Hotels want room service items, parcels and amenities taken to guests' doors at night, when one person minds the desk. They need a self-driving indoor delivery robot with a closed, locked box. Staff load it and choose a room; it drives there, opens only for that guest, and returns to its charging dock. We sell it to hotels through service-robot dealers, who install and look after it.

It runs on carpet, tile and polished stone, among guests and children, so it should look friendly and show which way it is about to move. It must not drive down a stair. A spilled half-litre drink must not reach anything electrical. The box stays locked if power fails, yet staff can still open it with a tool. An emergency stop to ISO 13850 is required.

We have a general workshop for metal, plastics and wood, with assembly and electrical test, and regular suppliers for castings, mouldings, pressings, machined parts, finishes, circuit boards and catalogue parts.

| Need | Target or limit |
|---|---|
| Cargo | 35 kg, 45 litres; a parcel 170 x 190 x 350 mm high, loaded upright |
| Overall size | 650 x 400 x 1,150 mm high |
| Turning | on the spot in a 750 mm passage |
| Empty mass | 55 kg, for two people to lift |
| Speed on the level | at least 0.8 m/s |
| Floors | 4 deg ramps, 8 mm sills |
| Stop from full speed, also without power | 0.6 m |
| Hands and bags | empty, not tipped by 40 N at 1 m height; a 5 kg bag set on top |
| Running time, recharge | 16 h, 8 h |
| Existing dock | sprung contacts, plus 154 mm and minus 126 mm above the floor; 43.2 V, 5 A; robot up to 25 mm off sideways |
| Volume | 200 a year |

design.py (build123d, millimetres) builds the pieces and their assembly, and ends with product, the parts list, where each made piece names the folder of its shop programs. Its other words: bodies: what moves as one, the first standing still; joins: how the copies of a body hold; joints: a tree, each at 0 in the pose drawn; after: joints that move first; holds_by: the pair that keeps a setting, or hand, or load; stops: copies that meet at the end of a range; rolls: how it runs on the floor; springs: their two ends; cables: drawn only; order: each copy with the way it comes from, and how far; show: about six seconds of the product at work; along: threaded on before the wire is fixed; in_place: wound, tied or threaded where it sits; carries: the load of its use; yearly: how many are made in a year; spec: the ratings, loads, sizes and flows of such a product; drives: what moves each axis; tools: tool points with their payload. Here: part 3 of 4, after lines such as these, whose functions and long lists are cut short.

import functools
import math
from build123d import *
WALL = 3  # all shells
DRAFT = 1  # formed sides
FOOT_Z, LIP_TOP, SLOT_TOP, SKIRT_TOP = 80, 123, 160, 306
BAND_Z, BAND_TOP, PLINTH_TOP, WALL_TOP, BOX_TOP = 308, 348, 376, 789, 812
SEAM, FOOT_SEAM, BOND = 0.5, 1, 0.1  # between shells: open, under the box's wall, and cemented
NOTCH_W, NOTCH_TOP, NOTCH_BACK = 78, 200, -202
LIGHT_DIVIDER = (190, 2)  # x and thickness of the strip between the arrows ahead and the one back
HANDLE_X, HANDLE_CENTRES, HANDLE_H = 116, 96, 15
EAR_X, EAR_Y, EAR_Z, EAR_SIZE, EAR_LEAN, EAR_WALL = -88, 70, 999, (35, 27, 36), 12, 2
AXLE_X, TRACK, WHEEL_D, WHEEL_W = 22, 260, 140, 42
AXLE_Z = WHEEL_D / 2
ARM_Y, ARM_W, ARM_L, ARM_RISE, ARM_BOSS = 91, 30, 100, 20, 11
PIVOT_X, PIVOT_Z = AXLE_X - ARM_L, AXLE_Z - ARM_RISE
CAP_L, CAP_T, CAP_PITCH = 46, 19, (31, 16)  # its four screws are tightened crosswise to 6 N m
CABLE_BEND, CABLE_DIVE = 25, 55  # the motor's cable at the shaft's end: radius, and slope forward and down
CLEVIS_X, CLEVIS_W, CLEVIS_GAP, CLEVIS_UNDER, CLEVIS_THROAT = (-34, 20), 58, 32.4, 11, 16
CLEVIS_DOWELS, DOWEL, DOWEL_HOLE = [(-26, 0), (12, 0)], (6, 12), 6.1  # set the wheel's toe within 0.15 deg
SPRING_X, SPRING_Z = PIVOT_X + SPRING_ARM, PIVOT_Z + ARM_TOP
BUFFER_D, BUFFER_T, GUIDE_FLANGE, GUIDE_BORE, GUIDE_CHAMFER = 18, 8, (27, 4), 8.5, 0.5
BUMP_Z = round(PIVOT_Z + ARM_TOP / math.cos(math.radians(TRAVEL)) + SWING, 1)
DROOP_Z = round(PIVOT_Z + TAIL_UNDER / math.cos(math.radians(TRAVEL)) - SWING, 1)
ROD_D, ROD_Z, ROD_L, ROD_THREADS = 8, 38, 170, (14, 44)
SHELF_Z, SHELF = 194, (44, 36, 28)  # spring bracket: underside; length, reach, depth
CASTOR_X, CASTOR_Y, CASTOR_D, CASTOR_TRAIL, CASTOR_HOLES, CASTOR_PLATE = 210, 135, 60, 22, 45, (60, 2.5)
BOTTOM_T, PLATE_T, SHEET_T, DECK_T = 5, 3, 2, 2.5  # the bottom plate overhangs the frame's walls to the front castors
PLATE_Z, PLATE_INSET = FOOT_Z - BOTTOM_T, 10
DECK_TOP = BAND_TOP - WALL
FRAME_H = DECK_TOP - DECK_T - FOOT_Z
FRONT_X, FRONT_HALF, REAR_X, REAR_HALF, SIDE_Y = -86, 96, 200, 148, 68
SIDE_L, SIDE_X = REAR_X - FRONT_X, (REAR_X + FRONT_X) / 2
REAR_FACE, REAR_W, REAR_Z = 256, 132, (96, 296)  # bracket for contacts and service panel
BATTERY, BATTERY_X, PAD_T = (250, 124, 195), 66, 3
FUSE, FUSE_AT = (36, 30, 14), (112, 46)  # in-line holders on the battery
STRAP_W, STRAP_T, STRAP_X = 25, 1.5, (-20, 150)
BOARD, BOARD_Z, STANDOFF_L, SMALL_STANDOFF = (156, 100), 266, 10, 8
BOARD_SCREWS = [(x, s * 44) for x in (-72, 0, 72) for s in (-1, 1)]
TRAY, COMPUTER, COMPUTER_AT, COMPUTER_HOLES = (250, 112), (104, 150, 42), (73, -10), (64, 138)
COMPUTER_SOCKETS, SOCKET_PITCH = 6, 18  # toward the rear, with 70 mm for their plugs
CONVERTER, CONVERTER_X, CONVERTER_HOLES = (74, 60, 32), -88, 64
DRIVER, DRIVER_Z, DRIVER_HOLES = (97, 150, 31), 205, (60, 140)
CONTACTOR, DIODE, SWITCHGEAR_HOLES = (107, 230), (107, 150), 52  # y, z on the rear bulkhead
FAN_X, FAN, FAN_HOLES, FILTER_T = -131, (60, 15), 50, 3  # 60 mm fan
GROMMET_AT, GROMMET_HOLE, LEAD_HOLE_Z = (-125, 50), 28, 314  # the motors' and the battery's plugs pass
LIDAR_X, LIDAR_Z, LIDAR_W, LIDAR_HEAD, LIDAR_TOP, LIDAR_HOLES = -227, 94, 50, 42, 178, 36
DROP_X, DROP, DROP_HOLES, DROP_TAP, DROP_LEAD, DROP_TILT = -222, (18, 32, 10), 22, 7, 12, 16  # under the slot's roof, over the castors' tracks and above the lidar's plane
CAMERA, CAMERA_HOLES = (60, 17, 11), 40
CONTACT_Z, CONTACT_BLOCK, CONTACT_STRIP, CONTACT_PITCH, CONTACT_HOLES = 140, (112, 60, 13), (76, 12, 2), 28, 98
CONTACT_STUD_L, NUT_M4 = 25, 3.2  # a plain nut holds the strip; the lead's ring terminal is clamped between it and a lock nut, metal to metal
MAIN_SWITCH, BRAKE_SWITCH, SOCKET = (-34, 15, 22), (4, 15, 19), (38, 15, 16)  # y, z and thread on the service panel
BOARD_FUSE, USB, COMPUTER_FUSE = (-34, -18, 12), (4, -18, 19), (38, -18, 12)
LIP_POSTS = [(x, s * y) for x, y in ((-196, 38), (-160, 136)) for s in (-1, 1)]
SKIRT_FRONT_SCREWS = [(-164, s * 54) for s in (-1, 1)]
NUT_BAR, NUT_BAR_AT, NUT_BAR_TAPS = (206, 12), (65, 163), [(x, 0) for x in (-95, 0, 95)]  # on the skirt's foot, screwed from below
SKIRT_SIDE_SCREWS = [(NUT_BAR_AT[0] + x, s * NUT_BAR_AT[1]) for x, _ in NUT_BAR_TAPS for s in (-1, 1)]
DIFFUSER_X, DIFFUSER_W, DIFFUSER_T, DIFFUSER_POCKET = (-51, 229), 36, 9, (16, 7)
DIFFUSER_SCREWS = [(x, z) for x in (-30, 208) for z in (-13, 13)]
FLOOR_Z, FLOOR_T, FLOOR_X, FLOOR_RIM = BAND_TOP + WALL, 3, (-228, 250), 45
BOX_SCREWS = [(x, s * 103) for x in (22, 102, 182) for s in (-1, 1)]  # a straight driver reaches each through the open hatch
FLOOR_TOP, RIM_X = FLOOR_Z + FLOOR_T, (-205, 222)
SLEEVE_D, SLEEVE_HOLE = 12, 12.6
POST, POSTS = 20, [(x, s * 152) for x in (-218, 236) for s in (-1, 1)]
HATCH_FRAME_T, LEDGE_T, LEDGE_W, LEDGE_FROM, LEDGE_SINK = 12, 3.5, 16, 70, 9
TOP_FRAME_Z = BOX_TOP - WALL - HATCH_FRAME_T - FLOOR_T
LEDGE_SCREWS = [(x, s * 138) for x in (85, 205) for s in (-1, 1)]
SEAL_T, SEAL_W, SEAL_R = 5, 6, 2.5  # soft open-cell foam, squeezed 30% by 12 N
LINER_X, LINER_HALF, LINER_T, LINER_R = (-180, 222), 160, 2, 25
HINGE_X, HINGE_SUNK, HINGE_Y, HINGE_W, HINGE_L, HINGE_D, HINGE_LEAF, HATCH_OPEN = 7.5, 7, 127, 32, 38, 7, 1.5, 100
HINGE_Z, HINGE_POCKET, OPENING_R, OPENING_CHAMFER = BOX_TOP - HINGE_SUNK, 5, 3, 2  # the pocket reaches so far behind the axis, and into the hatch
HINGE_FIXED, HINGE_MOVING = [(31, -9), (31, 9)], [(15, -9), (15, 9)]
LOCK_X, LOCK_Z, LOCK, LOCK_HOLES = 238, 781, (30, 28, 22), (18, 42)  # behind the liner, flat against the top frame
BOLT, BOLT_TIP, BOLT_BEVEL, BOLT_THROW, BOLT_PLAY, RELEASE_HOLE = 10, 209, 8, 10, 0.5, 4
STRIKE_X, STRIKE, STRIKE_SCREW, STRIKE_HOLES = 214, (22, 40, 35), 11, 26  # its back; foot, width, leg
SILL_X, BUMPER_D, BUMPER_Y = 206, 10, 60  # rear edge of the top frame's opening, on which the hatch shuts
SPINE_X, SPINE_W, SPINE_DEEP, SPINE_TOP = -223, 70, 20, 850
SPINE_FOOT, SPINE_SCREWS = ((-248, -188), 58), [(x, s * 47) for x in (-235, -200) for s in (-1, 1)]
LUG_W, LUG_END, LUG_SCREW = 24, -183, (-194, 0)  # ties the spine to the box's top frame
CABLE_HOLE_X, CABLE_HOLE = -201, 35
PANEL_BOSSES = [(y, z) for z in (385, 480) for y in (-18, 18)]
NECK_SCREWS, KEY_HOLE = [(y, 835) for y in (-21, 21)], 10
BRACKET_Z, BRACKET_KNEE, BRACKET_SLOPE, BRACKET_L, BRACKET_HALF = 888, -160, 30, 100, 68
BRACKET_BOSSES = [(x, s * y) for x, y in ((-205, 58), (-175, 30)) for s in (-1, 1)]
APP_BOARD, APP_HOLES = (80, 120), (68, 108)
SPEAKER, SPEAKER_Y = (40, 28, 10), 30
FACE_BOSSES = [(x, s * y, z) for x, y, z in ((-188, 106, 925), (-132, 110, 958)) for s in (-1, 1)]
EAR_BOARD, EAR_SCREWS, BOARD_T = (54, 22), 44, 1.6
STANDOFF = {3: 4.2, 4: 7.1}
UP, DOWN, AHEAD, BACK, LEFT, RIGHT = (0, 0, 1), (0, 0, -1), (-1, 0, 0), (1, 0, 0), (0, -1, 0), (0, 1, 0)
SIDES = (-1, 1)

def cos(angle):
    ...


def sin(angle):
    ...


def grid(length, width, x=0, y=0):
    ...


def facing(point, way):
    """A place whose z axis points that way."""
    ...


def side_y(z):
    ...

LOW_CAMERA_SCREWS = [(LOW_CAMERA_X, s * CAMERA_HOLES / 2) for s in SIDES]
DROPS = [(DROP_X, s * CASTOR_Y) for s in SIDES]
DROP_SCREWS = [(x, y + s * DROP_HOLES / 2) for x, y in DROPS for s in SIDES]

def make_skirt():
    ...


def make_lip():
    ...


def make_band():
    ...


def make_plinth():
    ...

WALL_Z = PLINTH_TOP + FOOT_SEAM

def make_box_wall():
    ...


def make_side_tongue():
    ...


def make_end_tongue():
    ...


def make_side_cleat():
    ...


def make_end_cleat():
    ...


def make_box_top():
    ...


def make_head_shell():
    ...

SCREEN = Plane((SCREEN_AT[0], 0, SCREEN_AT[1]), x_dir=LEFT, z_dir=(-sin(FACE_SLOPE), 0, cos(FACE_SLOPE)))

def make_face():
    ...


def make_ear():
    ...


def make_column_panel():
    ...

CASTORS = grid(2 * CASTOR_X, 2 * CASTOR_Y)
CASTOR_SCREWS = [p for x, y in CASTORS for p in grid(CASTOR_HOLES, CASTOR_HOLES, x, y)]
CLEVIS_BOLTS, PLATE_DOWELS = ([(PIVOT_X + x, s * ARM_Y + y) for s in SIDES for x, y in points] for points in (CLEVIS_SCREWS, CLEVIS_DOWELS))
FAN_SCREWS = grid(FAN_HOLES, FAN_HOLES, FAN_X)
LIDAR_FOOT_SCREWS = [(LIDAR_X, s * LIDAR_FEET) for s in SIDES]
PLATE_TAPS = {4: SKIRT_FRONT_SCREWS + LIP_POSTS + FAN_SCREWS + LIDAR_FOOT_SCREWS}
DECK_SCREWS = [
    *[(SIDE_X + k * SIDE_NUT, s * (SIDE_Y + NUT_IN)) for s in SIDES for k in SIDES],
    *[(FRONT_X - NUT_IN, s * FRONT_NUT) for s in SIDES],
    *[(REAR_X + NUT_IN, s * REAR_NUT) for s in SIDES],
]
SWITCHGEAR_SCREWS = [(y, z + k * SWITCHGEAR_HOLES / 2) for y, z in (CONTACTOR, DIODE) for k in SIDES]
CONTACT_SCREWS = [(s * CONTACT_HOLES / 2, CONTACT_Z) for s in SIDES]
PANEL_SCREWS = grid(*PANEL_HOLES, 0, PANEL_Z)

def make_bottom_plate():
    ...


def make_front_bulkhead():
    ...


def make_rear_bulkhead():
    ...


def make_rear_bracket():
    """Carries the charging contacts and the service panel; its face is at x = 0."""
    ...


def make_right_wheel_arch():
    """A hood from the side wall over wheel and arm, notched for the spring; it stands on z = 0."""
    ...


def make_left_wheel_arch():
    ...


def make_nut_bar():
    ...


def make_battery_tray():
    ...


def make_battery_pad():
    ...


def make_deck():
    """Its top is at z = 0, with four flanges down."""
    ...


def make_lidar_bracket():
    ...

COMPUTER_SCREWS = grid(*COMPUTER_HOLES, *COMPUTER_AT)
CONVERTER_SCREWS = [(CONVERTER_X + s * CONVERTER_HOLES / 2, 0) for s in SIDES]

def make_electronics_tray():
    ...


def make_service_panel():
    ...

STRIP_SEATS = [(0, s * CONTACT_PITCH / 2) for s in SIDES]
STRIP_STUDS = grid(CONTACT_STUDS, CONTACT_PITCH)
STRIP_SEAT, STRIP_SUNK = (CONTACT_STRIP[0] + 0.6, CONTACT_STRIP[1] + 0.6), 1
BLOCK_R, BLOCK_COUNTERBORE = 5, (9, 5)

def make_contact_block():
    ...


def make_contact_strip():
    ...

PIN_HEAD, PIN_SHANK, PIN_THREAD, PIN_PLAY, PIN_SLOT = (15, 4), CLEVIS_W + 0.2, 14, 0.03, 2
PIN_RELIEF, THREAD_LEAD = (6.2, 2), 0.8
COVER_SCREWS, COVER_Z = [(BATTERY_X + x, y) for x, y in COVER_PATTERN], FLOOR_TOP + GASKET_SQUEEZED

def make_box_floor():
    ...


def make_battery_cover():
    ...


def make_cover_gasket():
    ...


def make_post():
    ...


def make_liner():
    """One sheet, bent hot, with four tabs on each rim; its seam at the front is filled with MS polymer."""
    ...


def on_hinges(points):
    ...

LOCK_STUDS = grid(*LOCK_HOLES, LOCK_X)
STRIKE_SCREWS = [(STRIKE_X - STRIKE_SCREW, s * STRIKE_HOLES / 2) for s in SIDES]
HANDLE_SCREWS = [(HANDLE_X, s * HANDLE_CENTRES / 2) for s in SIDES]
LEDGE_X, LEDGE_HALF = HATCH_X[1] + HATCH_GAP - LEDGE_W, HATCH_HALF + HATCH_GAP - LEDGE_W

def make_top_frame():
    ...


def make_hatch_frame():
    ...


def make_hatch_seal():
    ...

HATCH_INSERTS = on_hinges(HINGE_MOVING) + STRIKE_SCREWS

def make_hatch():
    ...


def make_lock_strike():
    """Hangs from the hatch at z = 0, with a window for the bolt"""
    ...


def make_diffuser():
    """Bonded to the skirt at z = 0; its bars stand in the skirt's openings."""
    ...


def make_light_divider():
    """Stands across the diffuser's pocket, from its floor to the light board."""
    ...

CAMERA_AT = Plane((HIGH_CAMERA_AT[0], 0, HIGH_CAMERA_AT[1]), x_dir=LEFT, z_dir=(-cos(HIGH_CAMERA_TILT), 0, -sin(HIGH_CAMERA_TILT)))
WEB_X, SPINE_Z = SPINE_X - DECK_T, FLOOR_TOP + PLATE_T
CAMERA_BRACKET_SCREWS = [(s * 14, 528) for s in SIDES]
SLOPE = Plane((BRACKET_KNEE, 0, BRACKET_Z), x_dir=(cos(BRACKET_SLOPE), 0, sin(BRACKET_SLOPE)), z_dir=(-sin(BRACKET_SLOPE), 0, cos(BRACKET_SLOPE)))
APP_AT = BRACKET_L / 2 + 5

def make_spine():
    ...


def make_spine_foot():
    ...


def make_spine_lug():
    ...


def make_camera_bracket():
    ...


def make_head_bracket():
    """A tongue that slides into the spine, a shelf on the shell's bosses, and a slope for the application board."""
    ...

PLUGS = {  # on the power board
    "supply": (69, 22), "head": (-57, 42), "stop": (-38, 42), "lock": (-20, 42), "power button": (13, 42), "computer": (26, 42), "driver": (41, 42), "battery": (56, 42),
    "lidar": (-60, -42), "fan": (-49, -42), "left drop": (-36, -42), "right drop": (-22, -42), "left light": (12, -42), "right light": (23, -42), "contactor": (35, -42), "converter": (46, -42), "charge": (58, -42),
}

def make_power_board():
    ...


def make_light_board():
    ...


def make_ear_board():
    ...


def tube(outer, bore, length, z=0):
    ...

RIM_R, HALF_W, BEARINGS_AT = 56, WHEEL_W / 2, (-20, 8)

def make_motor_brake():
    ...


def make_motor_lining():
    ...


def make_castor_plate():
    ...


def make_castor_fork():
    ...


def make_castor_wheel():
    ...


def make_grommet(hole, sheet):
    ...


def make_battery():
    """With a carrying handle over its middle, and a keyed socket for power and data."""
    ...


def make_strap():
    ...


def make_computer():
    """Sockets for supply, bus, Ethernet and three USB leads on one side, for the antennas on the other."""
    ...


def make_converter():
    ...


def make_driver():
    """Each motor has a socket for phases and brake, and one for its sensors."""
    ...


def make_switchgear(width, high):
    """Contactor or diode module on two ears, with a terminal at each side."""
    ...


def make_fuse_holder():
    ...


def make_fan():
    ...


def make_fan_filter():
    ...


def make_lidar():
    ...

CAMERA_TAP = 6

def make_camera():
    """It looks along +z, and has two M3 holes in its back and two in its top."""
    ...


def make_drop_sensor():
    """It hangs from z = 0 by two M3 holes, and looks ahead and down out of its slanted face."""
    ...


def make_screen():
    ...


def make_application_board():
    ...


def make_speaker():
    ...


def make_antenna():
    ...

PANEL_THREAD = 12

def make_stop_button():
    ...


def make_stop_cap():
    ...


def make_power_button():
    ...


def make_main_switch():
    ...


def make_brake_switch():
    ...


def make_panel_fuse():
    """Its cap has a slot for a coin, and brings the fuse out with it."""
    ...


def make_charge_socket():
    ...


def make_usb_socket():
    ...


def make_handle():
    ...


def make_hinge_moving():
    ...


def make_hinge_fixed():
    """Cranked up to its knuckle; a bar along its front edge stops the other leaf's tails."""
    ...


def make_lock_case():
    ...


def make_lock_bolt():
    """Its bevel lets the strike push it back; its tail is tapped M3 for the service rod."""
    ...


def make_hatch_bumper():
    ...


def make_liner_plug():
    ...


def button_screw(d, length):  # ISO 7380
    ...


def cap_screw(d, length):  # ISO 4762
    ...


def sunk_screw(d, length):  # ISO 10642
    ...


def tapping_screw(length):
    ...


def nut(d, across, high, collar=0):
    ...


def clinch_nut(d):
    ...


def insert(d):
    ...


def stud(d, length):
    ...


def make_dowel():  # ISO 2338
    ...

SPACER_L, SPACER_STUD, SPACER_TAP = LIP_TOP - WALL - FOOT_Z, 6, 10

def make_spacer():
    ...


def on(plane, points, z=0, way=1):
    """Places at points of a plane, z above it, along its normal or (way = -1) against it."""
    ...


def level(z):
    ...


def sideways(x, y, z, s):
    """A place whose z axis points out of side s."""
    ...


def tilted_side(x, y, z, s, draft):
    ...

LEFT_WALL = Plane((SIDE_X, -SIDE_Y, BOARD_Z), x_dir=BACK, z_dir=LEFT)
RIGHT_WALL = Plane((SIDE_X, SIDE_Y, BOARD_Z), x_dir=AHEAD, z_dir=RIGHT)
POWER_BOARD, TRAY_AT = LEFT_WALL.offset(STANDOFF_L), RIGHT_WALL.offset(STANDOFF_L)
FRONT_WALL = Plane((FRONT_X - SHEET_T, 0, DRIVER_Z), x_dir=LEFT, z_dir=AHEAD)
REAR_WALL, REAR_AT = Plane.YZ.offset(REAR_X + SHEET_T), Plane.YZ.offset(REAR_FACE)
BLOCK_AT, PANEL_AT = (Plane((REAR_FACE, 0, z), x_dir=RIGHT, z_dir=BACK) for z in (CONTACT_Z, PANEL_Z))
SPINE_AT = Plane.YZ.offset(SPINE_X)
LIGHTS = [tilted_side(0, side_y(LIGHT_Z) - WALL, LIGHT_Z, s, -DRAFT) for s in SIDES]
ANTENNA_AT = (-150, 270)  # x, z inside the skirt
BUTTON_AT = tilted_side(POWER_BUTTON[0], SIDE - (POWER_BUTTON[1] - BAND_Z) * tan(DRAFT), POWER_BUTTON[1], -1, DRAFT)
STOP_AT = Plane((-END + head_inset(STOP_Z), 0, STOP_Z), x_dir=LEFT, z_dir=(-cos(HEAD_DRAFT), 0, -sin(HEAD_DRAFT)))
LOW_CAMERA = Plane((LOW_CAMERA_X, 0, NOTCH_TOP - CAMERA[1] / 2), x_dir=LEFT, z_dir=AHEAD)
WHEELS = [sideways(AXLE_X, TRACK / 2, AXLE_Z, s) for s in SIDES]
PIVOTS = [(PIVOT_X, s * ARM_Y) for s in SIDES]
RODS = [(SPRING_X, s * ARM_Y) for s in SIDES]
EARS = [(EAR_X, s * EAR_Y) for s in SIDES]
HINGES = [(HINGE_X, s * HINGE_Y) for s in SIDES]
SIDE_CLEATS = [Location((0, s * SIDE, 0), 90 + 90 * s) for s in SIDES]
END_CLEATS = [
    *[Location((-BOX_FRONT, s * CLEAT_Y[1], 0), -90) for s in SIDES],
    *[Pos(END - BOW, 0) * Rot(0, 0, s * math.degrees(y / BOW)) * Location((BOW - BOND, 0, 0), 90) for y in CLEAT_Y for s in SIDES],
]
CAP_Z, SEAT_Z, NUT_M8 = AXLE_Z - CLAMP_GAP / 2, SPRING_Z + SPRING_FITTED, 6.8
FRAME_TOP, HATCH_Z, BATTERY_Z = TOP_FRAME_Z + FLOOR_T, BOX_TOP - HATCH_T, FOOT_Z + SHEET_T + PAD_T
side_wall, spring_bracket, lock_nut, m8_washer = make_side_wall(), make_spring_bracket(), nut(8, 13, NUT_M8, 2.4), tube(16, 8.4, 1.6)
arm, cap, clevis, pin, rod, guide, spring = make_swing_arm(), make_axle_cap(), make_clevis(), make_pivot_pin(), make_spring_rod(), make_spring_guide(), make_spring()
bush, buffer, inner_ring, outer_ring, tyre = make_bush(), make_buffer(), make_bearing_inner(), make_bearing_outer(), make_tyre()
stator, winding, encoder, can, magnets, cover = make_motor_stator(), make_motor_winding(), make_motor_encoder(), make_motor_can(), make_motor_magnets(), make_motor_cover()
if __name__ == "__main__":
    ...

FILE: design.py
    brake, lining, dowel, nut_bar = make_motor_brake(), make_motor_lining(), make_dowel(), make_nut_bar()
    castor_plate, castor_fork, castor_wheel = make_castor_plate(), make_castor_fork(), make_castor_wheel()
    side_cleat, end_cleat, liner_plug, hatch_bumper, m6_washer = make_side_cleat(), make_end_cleat(), make_liner_plug(), make_hatch_bumper(), tube(12, 6.4, 1.6)
    strap, strip, diffuser, light_board, camera, drop_sensor = make_strap(), make_contact_strip(), make_diffuser(), make_light_board(), make_camera(), make_drop_sensor()
    post, ear, ear_board, speaker, antenna, spacer = make_post(), make_ear(), make_ear_board(), make_speaker(), make_antenna(), make_spacer()
    hinge_fixed, hinge_moving, m4_washer, sleeve = make_hinge_fixed(), make_hinge_moving(), tube(9, 4.3, 0.8), tube(SLEEVE_D, 6.4, 2 * WALL)
    plate_grommet, wall_grommet, contact_stud = make_grommet(GROMMET_HOLE, BOTTOM_T), make_grommet(GROMMET_HOLE, SHEET_T), stud(4, CONTACT_STUD_L)
    standoff_m3, standoff_m4, lock_stud, panel_fuse = tube(STANDOFF[3], 3, SMALL_STANDOFF), tube(STANDOFF[4], 4, STANDOFF_L), stud(4, 12), make_panel_fuse()
    side_tongue, end_tongue, light_divider = make_side_tongue(), make_end_tongue(), make_light_divider()
    assembly = Compound(children=[
        Location((0, 0, PLATE_Z)) * make_bottom_plate(),  # Bottom plate-1
        *[Location((SIDE_X, s * SIDE_Y, FOOT_Z), 90 - 90 * s) * side_wall for s in SIDES],  # Side wall
        Location((FRONT_X, 0, FOOT_Z), 90) * make_front_bulkhead(),  # Front bulkhead-1
        Location((REAR_X, 0, FOOT_Z), -90) * make_rear_bulkhead(),  # Rear bulkhead-1
        Location((REAR_FACE, 0, 0)) * make_rear_bracket(),  # Rear bracket-1
        *[Location((SPRING_X, s * (SIDE_Y + SHEET_T), SHELF_Z), 90 - 90 * s) * spring_bracket for s in SIDES],  # Spring bracket
        Location((BATTERY_X, 0, FOOT_Z)) * make_battery_tray(),  # Battery tray-1
        Location((0, 0, FOOT_Z)) * make_left_wheel_arch(),  # Left wheel arch-1
        Location((0, 0, FOOT_Z)) * make_right_wheel_arch(),  # Right wheel arch-1
        *[p * clinch_nut(6) for p in on(level(FOOT_Z), CASTOR_SCREWS)],  # Castor nut
        *[p * clinch_nut(6) for p in on(level(FOOT_Z + FRAME_H), DECK_SCREWS, -SHEET_T, -1)],  # Frame nut
        *[p * clinch_nut(4) for p in on(FRONT_WALL, grid(*DRIVER_HOLES), -SHEET_T, -1)],  # Driver nut
        *[p * clinch_nut(4) for p in on(REAR_WALL, SWITCHGEAR_SCREWS, -SHEET_T, -1)],  # Switchgear nut
        *[p * clinch_nut(4) for p in on(REAR_AT, CONTACT_SCREWS, -SHEET_T, -1)],  # Block nut
        *[p * clinch_nut(3) for p in on(REAR_AT, PANEL_SCREWS, -SHEET_T, -1)],  # Service nut
        *[p * standoff_m4 for wall in (LEFT_WALL, RIGHT_WALL) for p in on(wall, BOARD_SCREWS)],  # Wall standoff
        *[p * plate_grommet for p in on(level(PLATE_Z), [(GROMMET_AT[0], s * GROMMET_AT[1]) for s in SIDES])],  # Plate grommet
        facing((REAR_X, 0, LEAD_HOLE_Z), BACK) * wall_grommet,  # Bulkhead grommet-1

        *[Pos(p) * castor_plate for p in CASTORS],  # Castor plate
        *[Pos(p) * castor_fork for p in CASTORS],  # Castor fork
        *[sideways(x + CASTOR_TRAIL, y, CASTOR_D / 2, 1) * castor_wheel for x, y in CASTORS],  # Castor wheel

        *[p * button_screw(6, 12) for p in on(level(PLATE_Z), CASTOR_SCREWS, -CASTOR_PLATE[1], -1)],  # Castor screw
        *[p * clevis for p in on(level(PIVOT_Z), PIVOTS)],  # Clevis
        *[p * dowel for p in on(level(FOOT_Z), PLATE_DOWELS, -DOWEL[1] - 1)],  # Clevis dowel
        *[p * cap_screw(6, 20) for p in on(level(FOOT_Z), CLEVIS_BOLTS)],  # Clevis screw
        *[p * arm for p in on(level(PIVOT_Z), PIVOTS)],  # Swing arm
        *[facing((x, y + k * ARM_W / 2, PIVOT_Z), (0, k, 0)) * bush for x, y in PIVOTS for k in SIDES],  # Pivot bush
        *[facing((PIVOT_X, s * (ARM_Y + CLEVIS_W / 2), PIVOT_Z), (0, -s, 0)) * pin for s in SIDES],  # Pivot pin
        *[facing((PIVOT_X, s * (ARM_Y + CLEVIS_W / 2 - PIN_SHANK), PIVOT_Z), (0, -s, 0)) * m8_washer for s in SIDES],  # Pivot washer
        *[facing((PIVOT_X, s * (ARM_Y + CLEVIS_W / 2 - PIN_SHANK - 1.6), PIVOT_Z), (0, -s, 0)) * lock_nut for s in SIDES],  # Pivot nut
        *[Pos(AXLE_X, s * ARM_Y, CAP_Z) * cap for s in SIDES],  # Axle cap
        *[p * cap_screw(6, 35) for s in SIDES for p in on(level(CAP_Z), grid(*CAP_PITCH, AXLE_X, s * ARM_Y), -CAP_T, -1)],  # Cap screw
        *[p * rod for p in on(level(ROD_Z), RODS)],  # Spring rod
        *[p * lock_nut for p in on(level(SHELF_Z), RODS, PLATE_T)],  # Rod top nut
        *[p * nut(8, 13, NUT_M8) for p in on(level(SHELF_Z), RODS, -NUT_M8)],  # Rod jam nut
        *[p * lock_nut for p in on(level(SEAT_Z), RODS, GUIDE_FLANGE[1])],  # Preload nut
        *[p * guide for p in on(level(SEAT_Z), RODS)],  # Spring guide
        *[p * spring for p in on(level(SPRING_Z), RODS)],  # Suspension spring
        *[p * buffer for p in on(level(BUMP_Z), RODS)],  # Bump buffer
        *[p * buffer for p in on(level(DROOP_Z), RODS, -BUFFER_T)],  # Droop buffer
        *[p * m8_washer for p in on(level(DROOP_Z), RODS, -BUFFER_T, -1)],  # Droop washer
        *[p * lock_nut for p in on(level(DROOP_Z), RODS, -BUFFER_T - 1.6, -1)],  # Droop nut
        *[p * stator for p in WHEELS],  # Hub motor stator
        *[p * winding for p in WHEELS],  # Hub motor winding
        *[p * encoder for p in WHEELS],  # Hub motor encoder
        *[p * brake for p in WHEELS],  # Hub motor brake
        *[p * lining for p in WHEELS],  # Hub motor brake lining
        *[p * Pos(0, 0, z) * inner_ring for p in WHEELS for z in BEARINGS_AT],  # Wheel bearing inner ring
        *[p * Pos(0, 0, z) * outer_ring for p in WHEELS for z in BEARINGS_AT],  # Wheel bearing outer ring
        *[p * can for p in WHEELS],  # Hub motor rotor
        *[p * magnets for p in WHEELS],  # Hub motor magnets
        *[p * cover for p in WHEELS],  # Hub motor cover
        *[p * tyre for p in WHEELS],  # Tyre

        Location((BATTERY_X, 0, FOOT_Z + SHEET_T)) * make_battery_pad(),  # Battery pad-1
        Location((BATTERY_X, 0, BATTERY_Z)) * make_battery(),  # Battery-1
        *[Pos(x, 0, PLATE_Z) * strap for x in STRAP_X],  # Battery strap
        Location((FUSE_AT[0], -FUSE_AT[1], BATTERY_Z + BATTERY[2])) * make_fuse_holder(),  # Main fuse-1
        Location((*FUSE_AT, BATTERY_Z + BATTERY[2])) * make_fuse_holder(),  # Charge fuse-1
        Location((FAN_X, 0, FOOT_Z)) * make_fan(),  # Fan-1
        *[p * cap_screw(4, 20) for p in on(level(FOOT_Z), FAN_SCREWS, FAN[1])],  # Fan screw
        Location((FAN_X, 0, PLATE_Z - FILTER_T)) * make_fan_filter(),  # Fan filter-1
        FRONT_WALL.location * make_driver(),  # Motor driver-1
        *[p * button_screw(4, 8) for p in on(FRONT_WALL, grid(*DRIVER_HOLES), 3)],  # Driver screw
        REAR_WALL.location * Pos(CONTACTOR) * make_switchgear(40, 34),  # Contactor-1
        REAR_WALL.location * Pos(DIODE) * make_switchgear(30, 28),  # Charge diode-1
        *[p * button_screw(4, 8) for p in on(REAR_WALL, SWITCHGEAR_SCREWS, 3)],  # Switchgear screw
        POWER_BOARD.location * make_power_board(),  # Power board-1
        *[p * button_screw(4, 8) for p in on(POWER_BOARD, BOARD_SCREWS, BOARD_T)],  # Board screw
        TRAY_AT.location * make_electronics_tray(),  # Electronics tray-1
        *[p * button_screw(4, 8) for p in on(TRAY_AT, BOARD_SCREWS, SHEET_T)],  # Tray screw
        *[p * standoff_m3 for p in on(TRAY_AT, COMPUTER_SCREWS)],  # Computer standoff
        *[p * clinch_nut(4) for p in on(TRAY_AT, CONVERTER_SCREWS, 0, -1)],  # Converter nut
        TRAY_AT.location * Pos(*COMPUTER_AT, SMALL_STANDOFF) * make_computer(),  # Computer-1
        *[p * button_screw(3, 8) for p in on(TRAY_AT, COMPUTER_SCREWS, SMALL_STANDOFF + 2)],  # Computer screw
        TRAY_AT.location * Pos(CONVERTER_X, 0, SHEET_T) * make_converter(),  # Converter-1
        *[p * button_screw(4, 8) for p in on(TRAY_AT, CONVERTER_SCREWS, SHEET_T + 3)],  # Converter screw
        Location((LIDAR_X, 0, FOOT_Z)) * make_lidar_bracket(),  # Lidar bracket-1
        Location((LIDAR_X, 0, LIDAR_Z)) * make_lidar(),  # Lidar-1
        *[p * button_screw(3, 8) for p in on(level(LIDAR_Z), grid(LIDAR_HOLES, LIDAR_HOLES, LIDAR_X), -SHEET_T, -1)],  # Lidar screw
        *[p * button_screw(4, 8) for p in on(level(FOOT_Z), LIDAR_FOOT_SCREWS, SHEET_T)],  # Lidar foot screw

        *[p * spacer for p in on(level(FOOT_Z), LIP_POSTS)],  # Lip spacer
        Location() * make_lip(),  # Bumper lip-1
        *[p * button_screw(4, 12) for p in on(level(LIP_TOP), LIP_POSTS)],  # Lip screw
        Location() * make_skirt(),  # Skirt-1
        *[p * m4_washer for p in on(level(FOOT_Z), SKIRT_FRONT_SCREWS, WALL)],  # Skirt washer
        *[p * button_screw(4, 8) for p in on(level(FOOT_Z), SKIRT_FRONT_SCREWS, WALL + 0.8)],  # Skirt screw
        *[Pos(NUT_BAR_AT[0], s * NUT_BAR_AT[1], FOOT_Z + WALL) * nut_bar for s in SIDES],  # Nut bar
        *[p * button_screw(4, 12) for p in on(level(PLATE_Z), SKIRT_SIDE_SCREWS, 0, -1)],  # Nut bar screw
        LOW_CAMERA.location * camera,  # Depth camera-1
        *[p * button_screw(3, 8) for p in on(level(NOTCH_TOP), LOW_CAMERA_SCREWS, WALL)],  # Low camera screw
        *[p * drop_sensor for p in on(level(SLOT_TOP), DROPS)],  # Drop sensor
        *[p * button_screw(3, 8) for p in on(level(SLOT_TOP), DROP_SCREWS, WALL)],  # Drop sensor screw
        *[tilted_side(ANTENNA_AT[0], side_y(ANTENNA_AT[1]) - WALL, ANTENNA_AT[1], s, -DRAFT).offset(-0.6).location * antenna for s in SIDES],  # Antenna
        *[p.location * diffuser for p in LIGHTS],  # Light diffuser
        *[p.offset(-DIFFUSER_T).location * Pos(LIGHT_DIVIDER[0], 0, 0) * light_divider for p in LIGHTS],  # Light divider
        *[p.offset(-DIFFUSER_T - BOARD_T).location * light_board for p in LIGHTS],  # Light board
        *[q * tapping_screw(9.5) for p in LIGHTS for q in on(p, DIFFUSER_SCREWS, -DIFFUSER_T - BOARD_T, -1)],  # Light screw
        BLOCK_AT.location * make_contact_block(),  # Contact block-1
        *[p * strip for p in on(BLOCK_AT, STRIP_SEATS, CONTACT_BLOCK[2] - STRIP_SUNK)],  # Charging contact
        *[p * contact_stud for p in on(BLOCK_AT, STRIP_STUDS, CONTACT_BLOCK[2] - STRIP_SUNK + CONTACT_STRIP[2], -1)],  # Contact stud
        *[p * nut(4, 7, NUT_M4) for p in on(BLOCK_AT, STRIP_STUDS, 0, -1)],  # Strip nut
        *[p * nut(4, 7, NUT_M4, 1.8) for p in on(BLOCK_AT, STRIP_STUDS, -NUT_M4, -1)],  # Contact nut
        *[p * button_screw(4, 12) for p in on(REAR_AT, CONTACT_SCREWS, CONTACT_BLOCK[2] - BLOCK_COUNTERBORE[1])],  # Block screw
        PANEL_AT.location * make_service_panel(),  # Service panel-1
        PANEL_AT.location * Pos(*MAIN_SWITCH[:2], SHEET_T) * make_main_switch(),  # Main switch-1
        PANEL_AT.location * Pos(*MAIN_SWITCH[:2], -3) * nut(22, 26, 3),  # Main switch nut-1
        PANEL_AT.location * Pos(*BRAKE_SWITCH[:2], SHEET_T) * make_brake_switch(),  # Brake release switch-1
        PANEL_AT.location * Pos(*BRAKE_SWITCH[:2], -3) * nut(19, 22, 3),  # Brake release nut-1
        PANEL_AT.location * Pos(*BOARD_FUSE[:2], SHEET_T) * panel_fuse,  # Board fuse-1
        PANEL_AT.location * Pos(*COMPUTER_FUSE[:2], SHEET_T) * panel_fuse,  # Computer fuse-1
        *[p * nut(12, 14, 3) for p in on(PANEL_AT, [BOARD_FUSE[:2], COMPUTER_FUSE[:2]], -3)],  # Fuse holder nut
        PANEL_AT.location * Pos(*SOCKET[:2], SHEET_T) * make_charge_socket(),  # Charge socket-1
        PANEL_AT.location * Pos(*SOCKET[:2], -3) * nut(16, 19, 3),  # Charge socket nut-1
        PANEL_AT.location * Pos(*USB[:2], SHEET_T) * make_usb_socket(),  # USB socket-1
        PANEL_AT.location * Pos(*USB[:2], -3) * nut(19, 22, 3),  # USB socket nut-1
        *[p * button_screw(3, 6) for p in on(REAR_AT, PANEL_SCREWS, SHEET_T)],  # Service screw
        Location((0, 0, DECK_TOP)) * make_deck(),  # Deck-1
        *[p * clinch_nut(6) for p in on(level(DECK_TOP), BOX_SCREWS, -DECK_T, -1)],  # Deck nut
        *[p * button_screw(6, 10) for p in on(level(DECK_TOP), DECK_SCREWS)],  # Deck screw
        Location((CABLE_HOLE_X, 0, DECK_TOP - DECK_T)) * make_grommet(CABLE_HOLE, DECK_T),  # Deck grommet-1
        Location() * make_band(),  # Deck band-1
        BUTTON_AT.location * tube(23, 19, SEAM),  # Power button seal-1
        BUTTON_AT.offset(SEAM).location * make_power_button(),  # Power button-1
        BUTTON_AT.offset(-WALL - 3).location * nut(19, 22, 3),  # Power button nut-1

        Location() * make_plinth(),  # Box plinth-1
        *[p * sleeve for p in on(level(DECK_TOP), BOX_SCREWS)],  # Box sleeve
        Location((0, 0, FLOOR_Z)) * make_box_floor(),  # Box floor-1
        *[p * m6_washer for p in on(level(FLOOR_TOP), BOX_SCREWS)],  # Box washer
        *[p * button_screw(6, 20) for p in on(level(FLOOR_TOP), BOX_SCREWS, 1.6)],  # Box screw
        *[p * clinch_nut(6) for p in on(level(FLOOR_Z), SPINE_SCREWS, 0, -1)],  # Floor nut
        *[p * clinch_nut(4) for p in on(level(FLOOR_Z), COVER_SCREWS, 0, -1)],  # Cover nut
        Location((CABLE_HOLE_X, 0, FLOOR_Z)) * make_grommet(CABLE_HOLE, FLOOR_T),  # Floor grommet-1
        Location((BATTERY_X, 0, FLOOR_TOP)) * make_cover_gasket(),  # Cover gasket-1
        Location((BATTERY_X, 0, COVER_Z)) * make_battery_cover(),  # Battery cover-1
        *[p * m4_washer for p in on(level(COVER_Z), COVER_SCREWS, FLOOR_T)],  # Cover washer
        *[p * button_screw(4, 12) for p in on(level(COVER_Z), COVER_SCREWS, FLOOR_T + 0.8)],  # Cover screw
        *[p * post for p in on(level(FLOOR_Z), POSTS, FLOOR_T)],  # Post
        *[p * button_screw(5, 16) for p in on(level(FLOOR_Z), POSTS, 0, -1)],  # Post foot screw
        *[p * button_screw(5, 16) for p in on(level(FRAME_TOP), POSTS)],  # Post top screw
        Location((0, 0, FLOOR_TOP)) * make_liner(),  # Liner-1
        *[p * liner_plug for p in on(Plane.YZ.offset(LINER_X[0]), PANEL_BOSSES + CAMERA_BRACKET_SCREWS)],  # Liner plug
        Location((0, 0, TOP_FRAME_Z)) * make_top_frame(),  # Top frame-1
        *[p * clinch_nut(4) for p in on(level(TOP_FRAME_Z), LEDGE_SCREWS, 0, -1)],  # Ledge nut
        *[p * clinch_nut(3) for p in on(level(TOP_FRAME_Z), on_hinges(HINGE_FIXED), 0, -1)],  # Top frame nut
        Location((0, 0, WALL_Z)) * make_box_wall(),  # Box wall-1
        *[p * side_tongue for p in SIDE_CLEATS],  # Side tongue
        *[p * end_tongue for p in END_CLEATS],  # End tongue
        *[p * side_cleat for p in SIDE_CLEATS],  # Side cleat
        *[p * end_cleat for p in END_CLEATS],  # End cleat
        Location() * make_box_top(),  # Box top-1
        Location((0, 0, FRAME_TOP)) * make_hatch_frame(),  # Hatch frame-1
        *[p * sunk_screw(4, 10) for p in on(level(FRAME_TOP), LEDGE_SCREWS, LEDGE_T)],  # Ledge screw
        Location((0, 0, HATCH_Z - SEAL_T)) * make_hatch_seal(),  # Hatch seal-1
        *[p * hatch_bumper for p in on(level(FRAME_TOP), [((SILL_X + LEDGE_X) / 2, s * BUMPER_Y) for s in SIDES], 0, -1)],  # Hatch bumper
        *[p * lock_stud for p in on(level(FRAME_TOP), LOCK_STUDS, 0, -1)],  # Lock stud
        Location((LOCK_X, 0, LOCK_Z)) * make_lock_case(),  # Lock case-1
        Location((LOCK_X, 0, LOCK_Z)) * make_lock_bolt(),  # Lock bolt-1
        *[p * nut(4, 7, 3.2, 1.8) for p in on(level(TOP_FRAME_Z), LOCK_STUDS, -SHEET_T, -1)],  # Lock nut
        *[p * hinge_fixed for p in on(level(HINGE_Z), HINGES)],  # Hinge fixed leaf
        *[p * hinge_moving for p in on(level(HINGE_Z), HINGES)],  # Hinge moving leaf
        *[p * button_screw(3, 8) for p in on(level(FRAME_TOP), on_hinges(HINGE_FIXED), HINGE_LEAF)],  # Hinge screw
        Location((0, 0, HATCH_Z)) * make_hatch(),  # Hatch-1
        *[p * insert(3) for p in on(level(HATCH_Z), HATCH_INSERTS, 0, -1)],  # Hatch insert
        *[p * button_screw(3, 6) for p in on(level(HATCH_Z), on_hinges(HINGE_MOVING), -HINGE_LEAF, -1)],  # Hatch screw
        Location((STRIKE_X, 0, HATCH_Z)) * make_lock_strike(),  # Lock strike-1
        *[p * button_screw(3, 6) for p in on(level(HATCH_Z), STRIKE_SCREWS, -SHEET_T, -1)],  # Strike screw
        Location((HANDLE_X, 0, BOX_TOP)) * make_handle(),  # Handle-1
        *[p * button_screw(4, 16) for p in on(level(HATCH_Z), HANDLE_SCREWS, 0, -1)],  # Handle screw

        Location((0, 0, FLOOR_TOP)) * make_spine_foot(),  # Spine foot-1
        Location((SPINE_X, 0, 0)) * make_spine(),  # Spine-1
        *[p * button_screw(6, 10) for p in on(level(SPINE_Z), SPINE_SCREWS)],  # Spine screw
        Location((0, 0, TOP_FRAME_Z - PLATE_T)) * make_spine_lug(),  # Spine lug-1
        facing((*LUG_SCREW, TOP_FRAME_Z - PLATE_T), DOWN) * clinch_nut(6),  # Lug nut-1
        Location((*LUG_SCREW, FRAME_TOP)) * button_screw(6, 10),  # Lug screw-1
        Location() * make_camera_bracket(),  # Camera bracket-1
        *[p * clinch_nut(4) for p in on(SPINE_AT, CAMERA_BRACKET_SCREWS, -DECK_T - SHEET_T, -1)],  # Camera bracket nut
        *[p * button_screw(4, 8) for p in on(SPINE_AT, CAMERA_BRACKET_SCREWS)],  # Camera bracket screw
        CAMERA_AT.location * camera,  # Depth camera-2
        *[p * button_screw(3, 6) for p in on(CAMERA_AT, [(s * CAMERA_HOLES / 2, 0) for s in SIDES], -CAMERA[2] / 2 - SHEET_T, -1)],  # High camera screw
        Location() * make_column_panel(),  # Column panel-1
        *[p * insert(4) for p in on(SPINE_AT, PANEL_BOSSES, -DECK_T)],  # Column insert
        *[p * button_screw(4, 8) for p in on(SPINE_AT, PANEL_BOSSES)],  # Column screw
        Location() * make_head_shell(),  # Head shell-1
        *[p * insert(4) for p in on(level(BRACKET_Z), BRACKET_BOSSES)],  # Head insert
        STOP_AT.location * make_stop_button(),  # Emergency stop button-1
        STOP_AT.location * make_stop_cap(),  # Emergency stop cap-1
        STOP_AT.offset(-WALL - 3.2).location * nut(22, 26, 3),  # Stop button nut-1
        Location() * make_head_bracket(),  # Head bracket-1
        *[p * clinch_nut(4) for p in on(SPINE_AT, NECK_SCREWS, -DECK_T - PLATE_T, -1)],  # Neck nut
        *[p * button_screw(4, 8) for p in on(SPINE_AT, NECK_SCREWS)],  # Neck screw
        *[p * button_screw(4, 8) for p in on(level(BRACKET_Z), BRACKET_BOSSES, PLATE_T)],  # Head bracket screw
        *[p * standoff_m3 for p in on(SLOPE, grid(*APP_HOLES, APP_AT))],  # Application standoff
        SLOPE.location * Pos(APP_AT, 0, SMALL_STANDOFF) * make_application_board(),  # Application board-1
        *[p * button_screw(3, 6) for p in on(SLOPE, grid(*APP_HOLES, APP_AT), SMALL_STANDOFF + BOARD_T)],  # Application screw
        *[p * speaker for p in on(SLOPE, [(APP_AT, s * SPEAKER_Y) for s in SIDES], 0, -1)],  # Speaker
        Location() * make_face(),  # Face-1
        *[facing(p, DOWN) * insert(3) for p in FACE_BOSSES],  # Face insert
        *[facing((x, y, z - 2.5), DOWN) * button_screw(3, 8) for x, y, z in FACE_BOSSES],  # Face screw
        SCREEN.location * make_screen(),  # Screen-1
        *[p * ear_board for p in on(level(EAR_Z), EARS)],  # Ear board
        *[p * ear for p in on(level(EAR_Z), EARS)],  # Ear
        *[p * tapping_screw(13) for x, y in EARS for p in on(level(EAR_Z), [(x + s * EAR_SCREWS / 2, y) for s in SIDES], -2.5, -1)],  # Ear screw
    ])


# ================================================================ product
def copies(name, count=None, first=1):
    """Names of a piece's copies: one, or count of them from first on."""
    return [f"{name}-{k}" for k in range(first, first + (count or 1))]


def made(name, material, finish, **more):
    return {name: {"folder": name.lower().replace(" ", "_"), "material": material, "finish": finish, **more}}


def bought(what, *names, **more):
    return {name: {"bought": what, **more} for name in names}


def thread(d, pitch, start, end, male=False):
    return {"male": male, "d": d, "pitch": pitch, "from": list(start), "to": list(end)}


def tapped(d, points, z0, z1):
    return [thread(d, PITCH[d], (*p, z0), (*p, z1)) for p in points]


def panel_unit(what, name, d, grams, finish="black plastic"):
    return bought(what, name, finish=finish, grams=grams, threads=[thread(d, 1, (0, 0, 0), (0, 0, -PANEL_THREAD), True)])


def panel_nut(d, *names):
    return bought(f"panel nut M{d}x1", *names, finish="nickel", material="brass", grams=round(d * d / 100), threads=[thread(d, 1, (0, 0, 0), (0, 0, 3))])


def joined(how, host, names):
    return [[name, host, how] for name in names]


def put(names, way=UP, travel=40, **more):
    return {"put": [names] if isinstance(names, str) else names, "from": list(way), "travel": travel, **more}


def group(name, *steps):
    return {"group": name, "steps": [{"put": [steps[0]] if isinstance(steps[0], str) else steps[0]}, *steps[1:]]}


def cable(d, colour, *points):
    """A cable through points (x, y, z) on the chassis, or (body, x, y, z)."""
    bodies, at = [p[0] if len(p) > 3 else "chassis" for p in points], [Vector(tuple(p)[-3:]) for p in points]
    ways = [(after - before).normalized() for before, after in zip([at[0], *at], [*at[1:], at[-1]])]
    return {"d": d, "finish": f"{colour} rubber", "through": [[b, [round(v, 1) for v in p], [round(v, 2) for v in w]] for b, p, w in zip(bodies, at, ways)]}


def plug(name, out=16):
    """The first two points of a cable that leaves the power board."""
    return [tuple(POWER_BOARD.from_local_coords((*PLUGS[name], BOARD_T + z))) for z in (0, out)]


def port(k):
    """The first points of a cable that leaves the computer: its socket, the end of its plug, and a bend round to run forward past the fins."""
    x, y = COMPUTER_AT[0] - COMPUTER[0] / 2 - 3, COMPUTER_AT[1] + (k - (COMPUTER_SOCKETS - 1) / 2) * SOCKET_PITCH
    return [tuple(TRAY_AT.from_local_coords((x - back, y, SMALL_STANDOFF + COMPUTER[2] / 2 + out))) for back, out in ((0, 0), (36, 1), (54, 20), (36, 38), (-COMPUTER[0], 38))]


def motor_cable(s, side):
    """Out of the shaft's bore, down under its bay, past the pivot, and up through the plate to the driver."""
    bend = [(CABLE_BEND * sin(turn), CABLE_BEND * (1 - cos(turn))) for turn in range(0, 91, 15)]
    on_arm = [(AXLE_X - off * cos(CABLE_DIVE), ARM_Y - ARM_W / 2 - out, AXLE_Z - off * sin(CABLE_DIVE)) for out, off in bend] + [(2.5, 51, 44), (-4.5, 50.5, 40), (-14, 49, 38)]
    x, y = GROMMET_AT
    onward = [(-84, 38, 38), (x + 5, y - 3, 56), (x - 2, y - 1, 92), (x - 4, 72, 124), (-120, 92, 148), (-106, 80, 166), (-104, 53.5, 167)]
    return cable(7, "black", *[(f"{side} arm", x, s * y, z) for x, y, z in on_arm], *[(x, s * y, z) for x, y, z in onward])


PITCH = {3: 0.5, 4: 0.7, 5: 0.8, 6: 1, 8: 1.25}
NAMES = {-1: "left", 1: "right"}
CASTOR_NAMES = ["front left", "front right", "rear left", "rear right"]
ARCHES = ["Left wheel arch-1", "Right wheel arch-1"]
PANEL_PARTS = {
    "Brake release switch-1": "Brake release nut-1", "USB socket-1": "USB socket nut-1", "Main switch-1": "Main switch nut-1", "Charge socket-1": "Charge socket nut-1",
    "Board fuse-1": "Fuse holder nut-1", "Computer fuse-1": "Fuse holder nut-2",
}
WHITE, BLACK_STEEL, STEEL, ALUMINIUM = "#eeeeea paint", "black paint", "mild steel S235", "aluminium 5052-H32"
HUB_MOTOR = "hub servo motor 5.5 inch, brushless, 36 V 150 W, 4 N m, with Hall sensors, 4096-line magnetic encoder and spring-applied brake 4 N m"
CASTOR, HINGE = "swivel castor 60 mm, polyurethane, 50 kg", "concealed friction hinge 0.9 N m with stop"
STOP_BUTTON = "emergency stop button 22 mm, red on a yellow 48 mm collar, lit, two NC contacts, 24 V 3 A"
SOLENOID_LOCK = "solenoid lock 12 V 4 W, sprung bolt with 10 mm throw, locked without power, with closed sensor"
HATCH_SHOW = [{"move": {"bolt": BOLT_THROW}, "seconds": 0.1}, {"move": {"hatch": 95}, "seconds": 0.8}, {"move": {"hatch": 0}, "seconds": 0.8}, {"move": {"bolt": 0}, "seconds": 0.1}]


def stator_set(k):
    return [f"Hub motor stator-{k}", f"Hub motor winding-{k}", f"Hub motor encoder-{k}", f"Hub motor brake-{k}", *copies("Wheel bearing inner ring", 2, 2 * k - 1)]


def rotor_set(k):
    return [f"Hub motor rotor-{k}", f"Hub motor magnets-{k}", f"Hub motor cover-{k}", f"Hub motor brake lining-{k}", f"Tyre-{k}", *copies("Wheel bearing outer ring", 2, 2 * k - 1)]


def suspension_steps(k, s):
    out, inward = (0, s, 0), (0, -s, 0)
    return [
        group(f"clevis {k}", f"Clevis-{k}", put(copies("Clevis dowel", 2, 2 * k - 1))), put(f"@clevis {k}", DOWN, 60), put(copies("Clevis screw", 2, 2 * k - 1), UP, 30),
        group(f"rod {k}", f"Spring rod-{k}", put(f"Preload nut-{k}"), put(f"Rod jam nut-{k}"), put(f"Spring guide-{k}", DOWN, 150), put(f"Bump buffer-{k}", DOWN, 90)),
        put(f"@rod {k}", DOWN, 220), put(f"Rod top nut-{k}", UP, 15), put(f"Suspension spring-{k}", DOWN, 180),
        group(f"arm {k}", f"Swing arm-{k}", put(f"Pivot bush-{2 * k - 1}", LEFT), put(f"Pivot bush-{2 * k}", RIGHT), put(stator_set(k) + rotor_set(k), DOWN, 100), put(f"Axle cap-{k}", DOWN), put(copies("Cap screw", 4, 4 * k - 3), DOWN)),
        put(f"@arm {k}", DOWN, 160), put(f"Pivot pin-{k}", out, 90), put(f"Pivot washer-{k}", inward, 25), put(f"Pivot nut-{k}", inward, 25),
        put(f"Droop buffer-{k}", DOWN), put(f"Droop washer-{k}", DOWN), put(f"Droop nut-{k}", DOWN),
    ]

def skirt_steps():
    """Lights, antennas, nut bars, drop sensors and the low camera go into the loose skirt."""
    inward = {k: -light.z_dir for k, light in enumerate(LIGHTS, 1)}
    return [
        *[group(f"light {k}", f"Light diffuser-{k}", put(f"Light divider-{k}", way), put(f"Light board-{k}", way), put(copies("Light screw", 4, 4 * k - 3), way)) for k, way in inward.items()],
        group("skirt", "Skirt-1", put("Depth camera-1", DOWN, 130), put(copies("Low camera screw", 2)), put(copies("Drop sensor", 2), DOWN, 90), put(copies("Drop sensor screw", 4)), put(copies("Nut bar", 2)),
              *[put(name, way, 20) for k, way in inward.items() for name in (f"@light {k}", f"Antenna-{k}")]),
        put("@skirt", UP, 280), put(copies("Skirt washer", 2)), put(copies("Skirt screw", 2)), put(copies("Nut bar screw", 6), DOWN),
    ]


product = {
    "name": "Hotel delivery robot",
    "yearly": 200,
    "pieces": {
        **made("Bottom plate", "structural steel S355", BLACK_STEEL, threads=[t for d, points in PLATE_TAPS.items() for t in tapped(d, points, 0, BOTTOM_T)]),
        **{k: v for name in ("Side wall", "Front bulkhead", "Rear bulkhead", "Rear bracket", "Spring bracket", "Battery tray", "Left wheel arch", "Right wheel arch", "Deck", "Lidar bracket", "Service panel", "Spine", "Spine foot", "Spine lug", "Camera bracket", "Head bracket") for k, v in made(name, STEEL, BLACK_STEEL).items()},
        **{k: v for name in ("Electronics tray", "Box floor", "Battery cover", "Top frame") for k, v in made(name, ALUMINIUM, "aluminium").items()},
        **{k: v for name in ("Skirt", "Bumper lip", "Deck band", "Box plinth", "Box wall", "Box top", "Hatch", "Column panel", "Head shell") for k, v in made(name, "ABS", WHITE).items()},
        **{k: v for name in ("Swing arm", "Axle cap", "Clevis") for k, v in made(name, "aluminium 6061-T6", "aluminium").items()},
        **{k: v for name in ("Power board", "Light board", "Ear board") for k, v in made(name, "FR4", "green plastic").items()},
        **made("Pivot pin", "steel C45", "zinc steel", threads=[thread(8, 1.25, (0, 0, PIN_SHANK + PIN_RELIEF[1]), (0, 0, PIN_SHANK + PIN_THREAD), True)]),
        **made("Spring rod", "steel C45", "zinc steel", threads=[thread(8, 1.25, (0, 0, a), (0, 0, b), True) for a, b in ((0, ROD_THREADS[0]), (ROD_L - ROD_THREADS[1], ROD_L))]),
        **made("Spring guide", "acetal (POM)", "white plastic"),
        **made("Suspension spring", "spring steel", "blackened steel"),
        **made("Battery pad", "foam", "black rubber"),
        **made("Hatch seal", "foam", "dark grey rubber"),
        **made("Cover gasket", "foam", "black rubber"),
        **made("Nut bar", STEEL, "zinc steel", threads=tapped(4, NUT_BAR_TAPS, 0, PLATE_T)),
        **made("Lock strike", STEEL, "zinc steel"),
        **made("Contact block", "acetal (POM)", "black plastic"),
        **made("Charging contact", "brass C260", "nickel"),
        **made("Light diffuser", "PC", "#58d8ff plastic"),
        **made("Light divider", "foam", "black rubber"),
        **made("Post", "aluminium 6063-T6", "aluminium"),
        **{k: v for name in ("Liner", "Side tongue", "End tongue", "Side cleat", "End cleat") for k, v in made(name, "ABS", "light grey plastic").items()},
        **made("Hatch frame", "ABS", "dark grey plastic"),
        **made("Face", "PC", "#08080c plastic"),
        **made("Ear", "PC", "#101038 translucent plastic"),

        **bought(HUB_MOTOR, "Hub motor stator", finish="steel", material="steel", grams=620),
        **bought(HUB_MOTOR, "Hub motor winding", finish="copper", material="copper", grams=330),
        **bought(HUB_MOTOR, "Hub motor encoder", finish="green plastic", grams=10),
        **bought(HUB_MOTOR, "Hub motor brake", finish="zinc steel", material="steel", grams=350),
        **bought(HUB_MOTOR, "Hub motor brake lining", finish="brown plastic", grams=8),
        **bought(HUB_MOTOR, "Hub motor rotor", finish="dark grey paint", material="steel", grams=600),
        **bought(HUB_MOTOR, "Hub motor magnets", finish="nickel", grams=110),
        **bought(HUB_MOTOR, "Hub motor cover", finish="dark grey paint", material="aluminium", grams=90),
        **bought(HUB_MOTOR, "Wheel bearing inner ring", finish="steel", material="steel", grams=12),
        **bought(HUB_MOTOR, "Wheel bearing outer ring", finish="steel", material="steel", grams=27),
        **bought(HUB_MOTOR, "Tyre", finish="black rubber", material="rubber", grams=260),
        **bought(CASTOR, "Castor plate", finish="zinc steel", material="steel", grams=130),
        **bought(CASTOR, "Castor fork", finish="zinc steel", material="steel", grams=120),
        **bought(CASTOR, "Castor wheel", finish="dark grey plastic", material="polyurethane", grams=70),
        **bought("flanged plain bush 10 x 12 x 12, polymer", "Pivot bush", finish="grey plastic", material="acetal", grams=1),
        **bought("rubber buffer ring 18 x 7.7 x 8", "Bump buffer", "Droop buffer", finish="black rubber", material="rubber", grams=2),
        **bought("LiFePO4 battery pack 38.4 V 25 Ah 960 Wh with BMS protection, thermistor, RS-485 gauge and carrying handle", "Battery", finish="#1565c0 plastic", grams=9000),
        **bought("webbing strap 25 mm, hook and loop", "Battery strap", finish="black fabric", material="fabric", grams=20),
        **bought("two-channel servo driver 24-48 V, 15 A, 30 A peak, RS-485, with two brake outputs", "Motor driver", finish="black paint", material="aluminium", grams=450),
        **bought("fanless industrial computer 24 V 15 W with Wi-Fi and IMU", "Computer", finish="dark grey paint", material="aluminium", grams=800),
        **bought("DC-DC converter 30-60 V to 24 V 16 A with remote-on input", "Converter", finish="aluminium", material="aluminium", grams=280),
        **bought("DC contactor 60 V 50 A, coil 12 V 2 W", "Contactor", finish="black plastic", grams=130),
        **bought("ideal diode module, two inputs, 60 V 15 A", "Charge diode", finish="black plastic", grams=45),
        **bought("in-line fuse holder with blade fuse 58 V 30 A", "Main fuse", finish="black plastic", grams=20),
        **bought("in-line fuse holder with blade fuse 58 V 7.5 A", "Charge fuse", finish="black plastic", grams=20),
        **bought("fan 60 x 15, 12 V 1 W", "Fan", finish="black plastic", grams=35),
        **bought("dust filter 60 x 60 in a rubber magnet frame", "Fan filter", finish="black plastic", grams=6),
        **bought("lidar scanner 270 deg, 25 m, 905 nm, 12 V 2 W", "Lidar", finish="#08080c plastic", grams=160, threads=tapped(3, grid(LIDAR_HOLES, LIDAR_HOLES), 0, 8)),  # the slot leaves it 262 deg
        **bought("depth camera 79 x 63 deg, USB 5 V 2 W", "Depth camera", finish="black plastic", grams=25, threads=[
            *tapped(3, [(s * CAMERA_HOLES / 2, 0) for s in SIDES], -CAMERA[2] / 2, CAMERA_TAP - CAMERA[2] / 2),
            *[thread(3, 0.5, (s * CAMERA_HOLES / 2, CAMERA[1] / 2, 0), (s * CAMERA_HOLES / 2, CAMERA[1] / 2 - CAMERA_TAP, 0)) for s in SIDES]]),
        **bought("time-of-flight drop sensor 5 V 20 mA, 2 m, 50 Hz, with switching output", "Drop sensor", finish="black plastic", grams=7, threads=tapped(3, [(0, s * DROP_HOLES / 2) for s in SIDES], 0, -DROP_TAP)),
        **bought("touch screen 7.5 inch, 5 V 3 W", "Screen", finish="#a4a2c0 plastic", material="glass", grams=220),
        **bought("Android application board 12 V 5 W with audio amplifier", "Application board", finish="green plastic", grams=90),
        **bought("speaker 8 ohm 3 W", "Speaker", finish="black plastic", grams=18),
        **bought("adhesive Wi-Fi antenna 2.4 and 5 GHz", "Antenna", finish="black plastic", grams=1),
        **bought(SOLENOID_LOCK, "Lock case", finish="zinc steel", material="steel", grams=70),
        **bought(SOLENOID_LOCK, "Lock bolt", finish="nickel", material="steel", grams=18),
        **bought(HINGE, "Hinge fixed leaf", "Hinge moving leaf", finish="stainless steel", material="stainless steel", grams=20),
        **bought("cabinet handle, 96 mm centres", "Handle", finish="chrome", material="zinc", grams=42, threads=tapped(4, [(0, s * HANDLE_CENTRES / 2) for s in SIDES], 0, 9)),
        **panel_unit(STOP_BUTTON, "Emergency stop button", 22, 35, "#ffcc00 plastic"),
        **bought(STOP_BUTTON, "Emergency stop cap", finish="red plastic", grams=4),
        **panel_unit("push button 19 mm, 24 V 1 A", "Power button", 19, 12, "#eeeeea plastic"),
        **panel_unit("main switch 22 mm, 60 V 40 A", "Main switch", 22, 45, "red plastic"),
        **panel_unit("brake release switch 19 mm, rotary, two changeover contacts and one NC, 60 V DC 3 A", "Brake release switch", 19, 25),
        **{k: v for name in ("Board fuse", "Computer fuse") for k, v in panel_unit("panel fuse holder with ceramic fuse 5 x 20, 125 V DC 5 A", name, 12, 8).items()},
        **panel_unit("charging socket GX16, 60 V 7 A", "Charge socket", 16, 18, "nickel"),
        **panel_unit("USB panel socket 19 mm", "USB socket", 19, 12),
        **panel_nut(22, "Stop button nut", "Main switch nut"), **panel_nut(19, "Power button nut", "USB socket nut", "Brake release nut"), **panel_nut(16, "Charge socket nut"), **panel_nut(12, "Fuse holder nut"),
        **bought("grommet 28 for 5 mm plate", "Plate grommet", finish="black rubber", material="rubber", grams=1),
        **bought("grommet 28 for 2 mm sheet", "Bulkhead grommet", finish="black rubber", material="rubber", grams=1),
        **bought("sealing washer 23 x 19 x 0.5", "Power button seal", finish="#d8d8d4 rubber", material="silicone", grams=0.1),
        **bought("bonded sealing washer M4", "Cover washer", finish="stainless steel", material="stainless steel", grams=0.3),
        **bought("bonded sealing washer M6", "Box washer", finish="stainless steel", material="stainless steel", grams=1),
        **bought("blind grommet 10 for 2 mm sheet", "Liner plug", finish="light grey rubber", material="rubber", grams=0.6),
        **bought("grommet 35 for 2.5 to 3 mm sheet", "Deck grommet", "Floor grommet", finish="black rubber", material="rubber", grams=3),
        **bought("hexagon spacer M4x40, male and female", "Lip spacer", finish="zinc steel", material="steel", grams=15, threads=[thread(4, 0.7, (0, 0, 0), (0, 0, -SPACER_STUD), True), *tapped(4, [(0, 0)], SPACER_L, SPACER_L - SPACER_TAP)]),
        **bought("spacer sleeve 12 x 6.4 x 6", "Box sleeve", finish="zinc steel", material="steel", grams=4),

        # Metric screws have a nylon locking patch
        **bought("CLINCH M6", "Castor nut", "Frame nut", "Deck nut", "Floor nut", "Lug nut"),
        **bought("CLINCH M4", "Driver nut", "Switchgear nut", "Block nut", "Converter nut", "Cover nut", "Ledge nut", "Camera bracket nut", "Neck nut"),
        **bought("CLINCH M3", "Service nut", "Top frame nut"),
        **bought("STANDOFF M4x10", "Wall standoff"), **bought("STANDOFF M3x8", "Computer standoff", "Application standoff"), **bought(f"STUD M4x{CONTACT_STUD_L}", "Contact stud"), **bought("STUD M4x12", "Lock stud"),
        **bought("ISO2338 6x12", "Clevis dowel"), **bought("FOOT 10x7", "Hatch bumper"),
        **bought("INSERT M3x5", "Hatch insert", "Face insert"), **bought("INSERT M4x6", "Column insert", "Head insert"),
        **bought("ISO7380 M3x6", "Service screw", "Hatch screw", "Strike screw", "High camera screw", "Application screw"),
        **bought("ISO7380 M3x8", "Computer screw", "Lidar screw", "Low camera screw", "Drop sensor screw", "Hinge screw", "Face screw"),
        **bought("ISO7380 M4x8", "Driver screw", "Switchgear screw", "Board screw", "Tray screw", "Converter screw", "Lidar foot screw", "Skirt screw", "Camera bracket screw", "Column screw", "Neck screw", "Head bracket screw"),
        **bought("ISO7380 M4x12", "Lip screw", "Block screw", "Cover screw", "Nut bar screw"), **bought("ISO7380 M4x16", "Handle screw"), **bought("ISO7380 M5x16", "Post foot screw", "Post top screw"),
        **bought("ISO7380 M6x10", "Deck screw", "Spine screw", "Lug screw"), **bought("ISO7380 M6x12", "Castor screw"), **bought("ISO7380 M6x20", "Box screw"),
        **bought("ISO4762 M4x20", "Fan screw"), **bought("ISO4762 M6x20", "Clevis screw"), **bought("ISO4762 M6x35", "Cap screw"),
        **bought("ISO10642 M4x10", "Ledge screw"),
        **bought("TAPPING 2.9x9.5", "Light screw"), **bought("TAPPING 2.9x13", "Ear screw"),
        **bought("ISO7040 M8", "Pivot nut", "Rod top nut", "Preload nut", "Droop nut"), **bought("ISO4032 M8", "Rod jam nut"), **bought("ISO10511 M4", "Contact nut", "Lock nut"), **bought("ISO4032 M4", "Strip nut"),
        **bought("ISO7089 M8", "Pivot washer", "Droop washer"), **bought("ISO7089 M4", "Skirt washer"),
    },
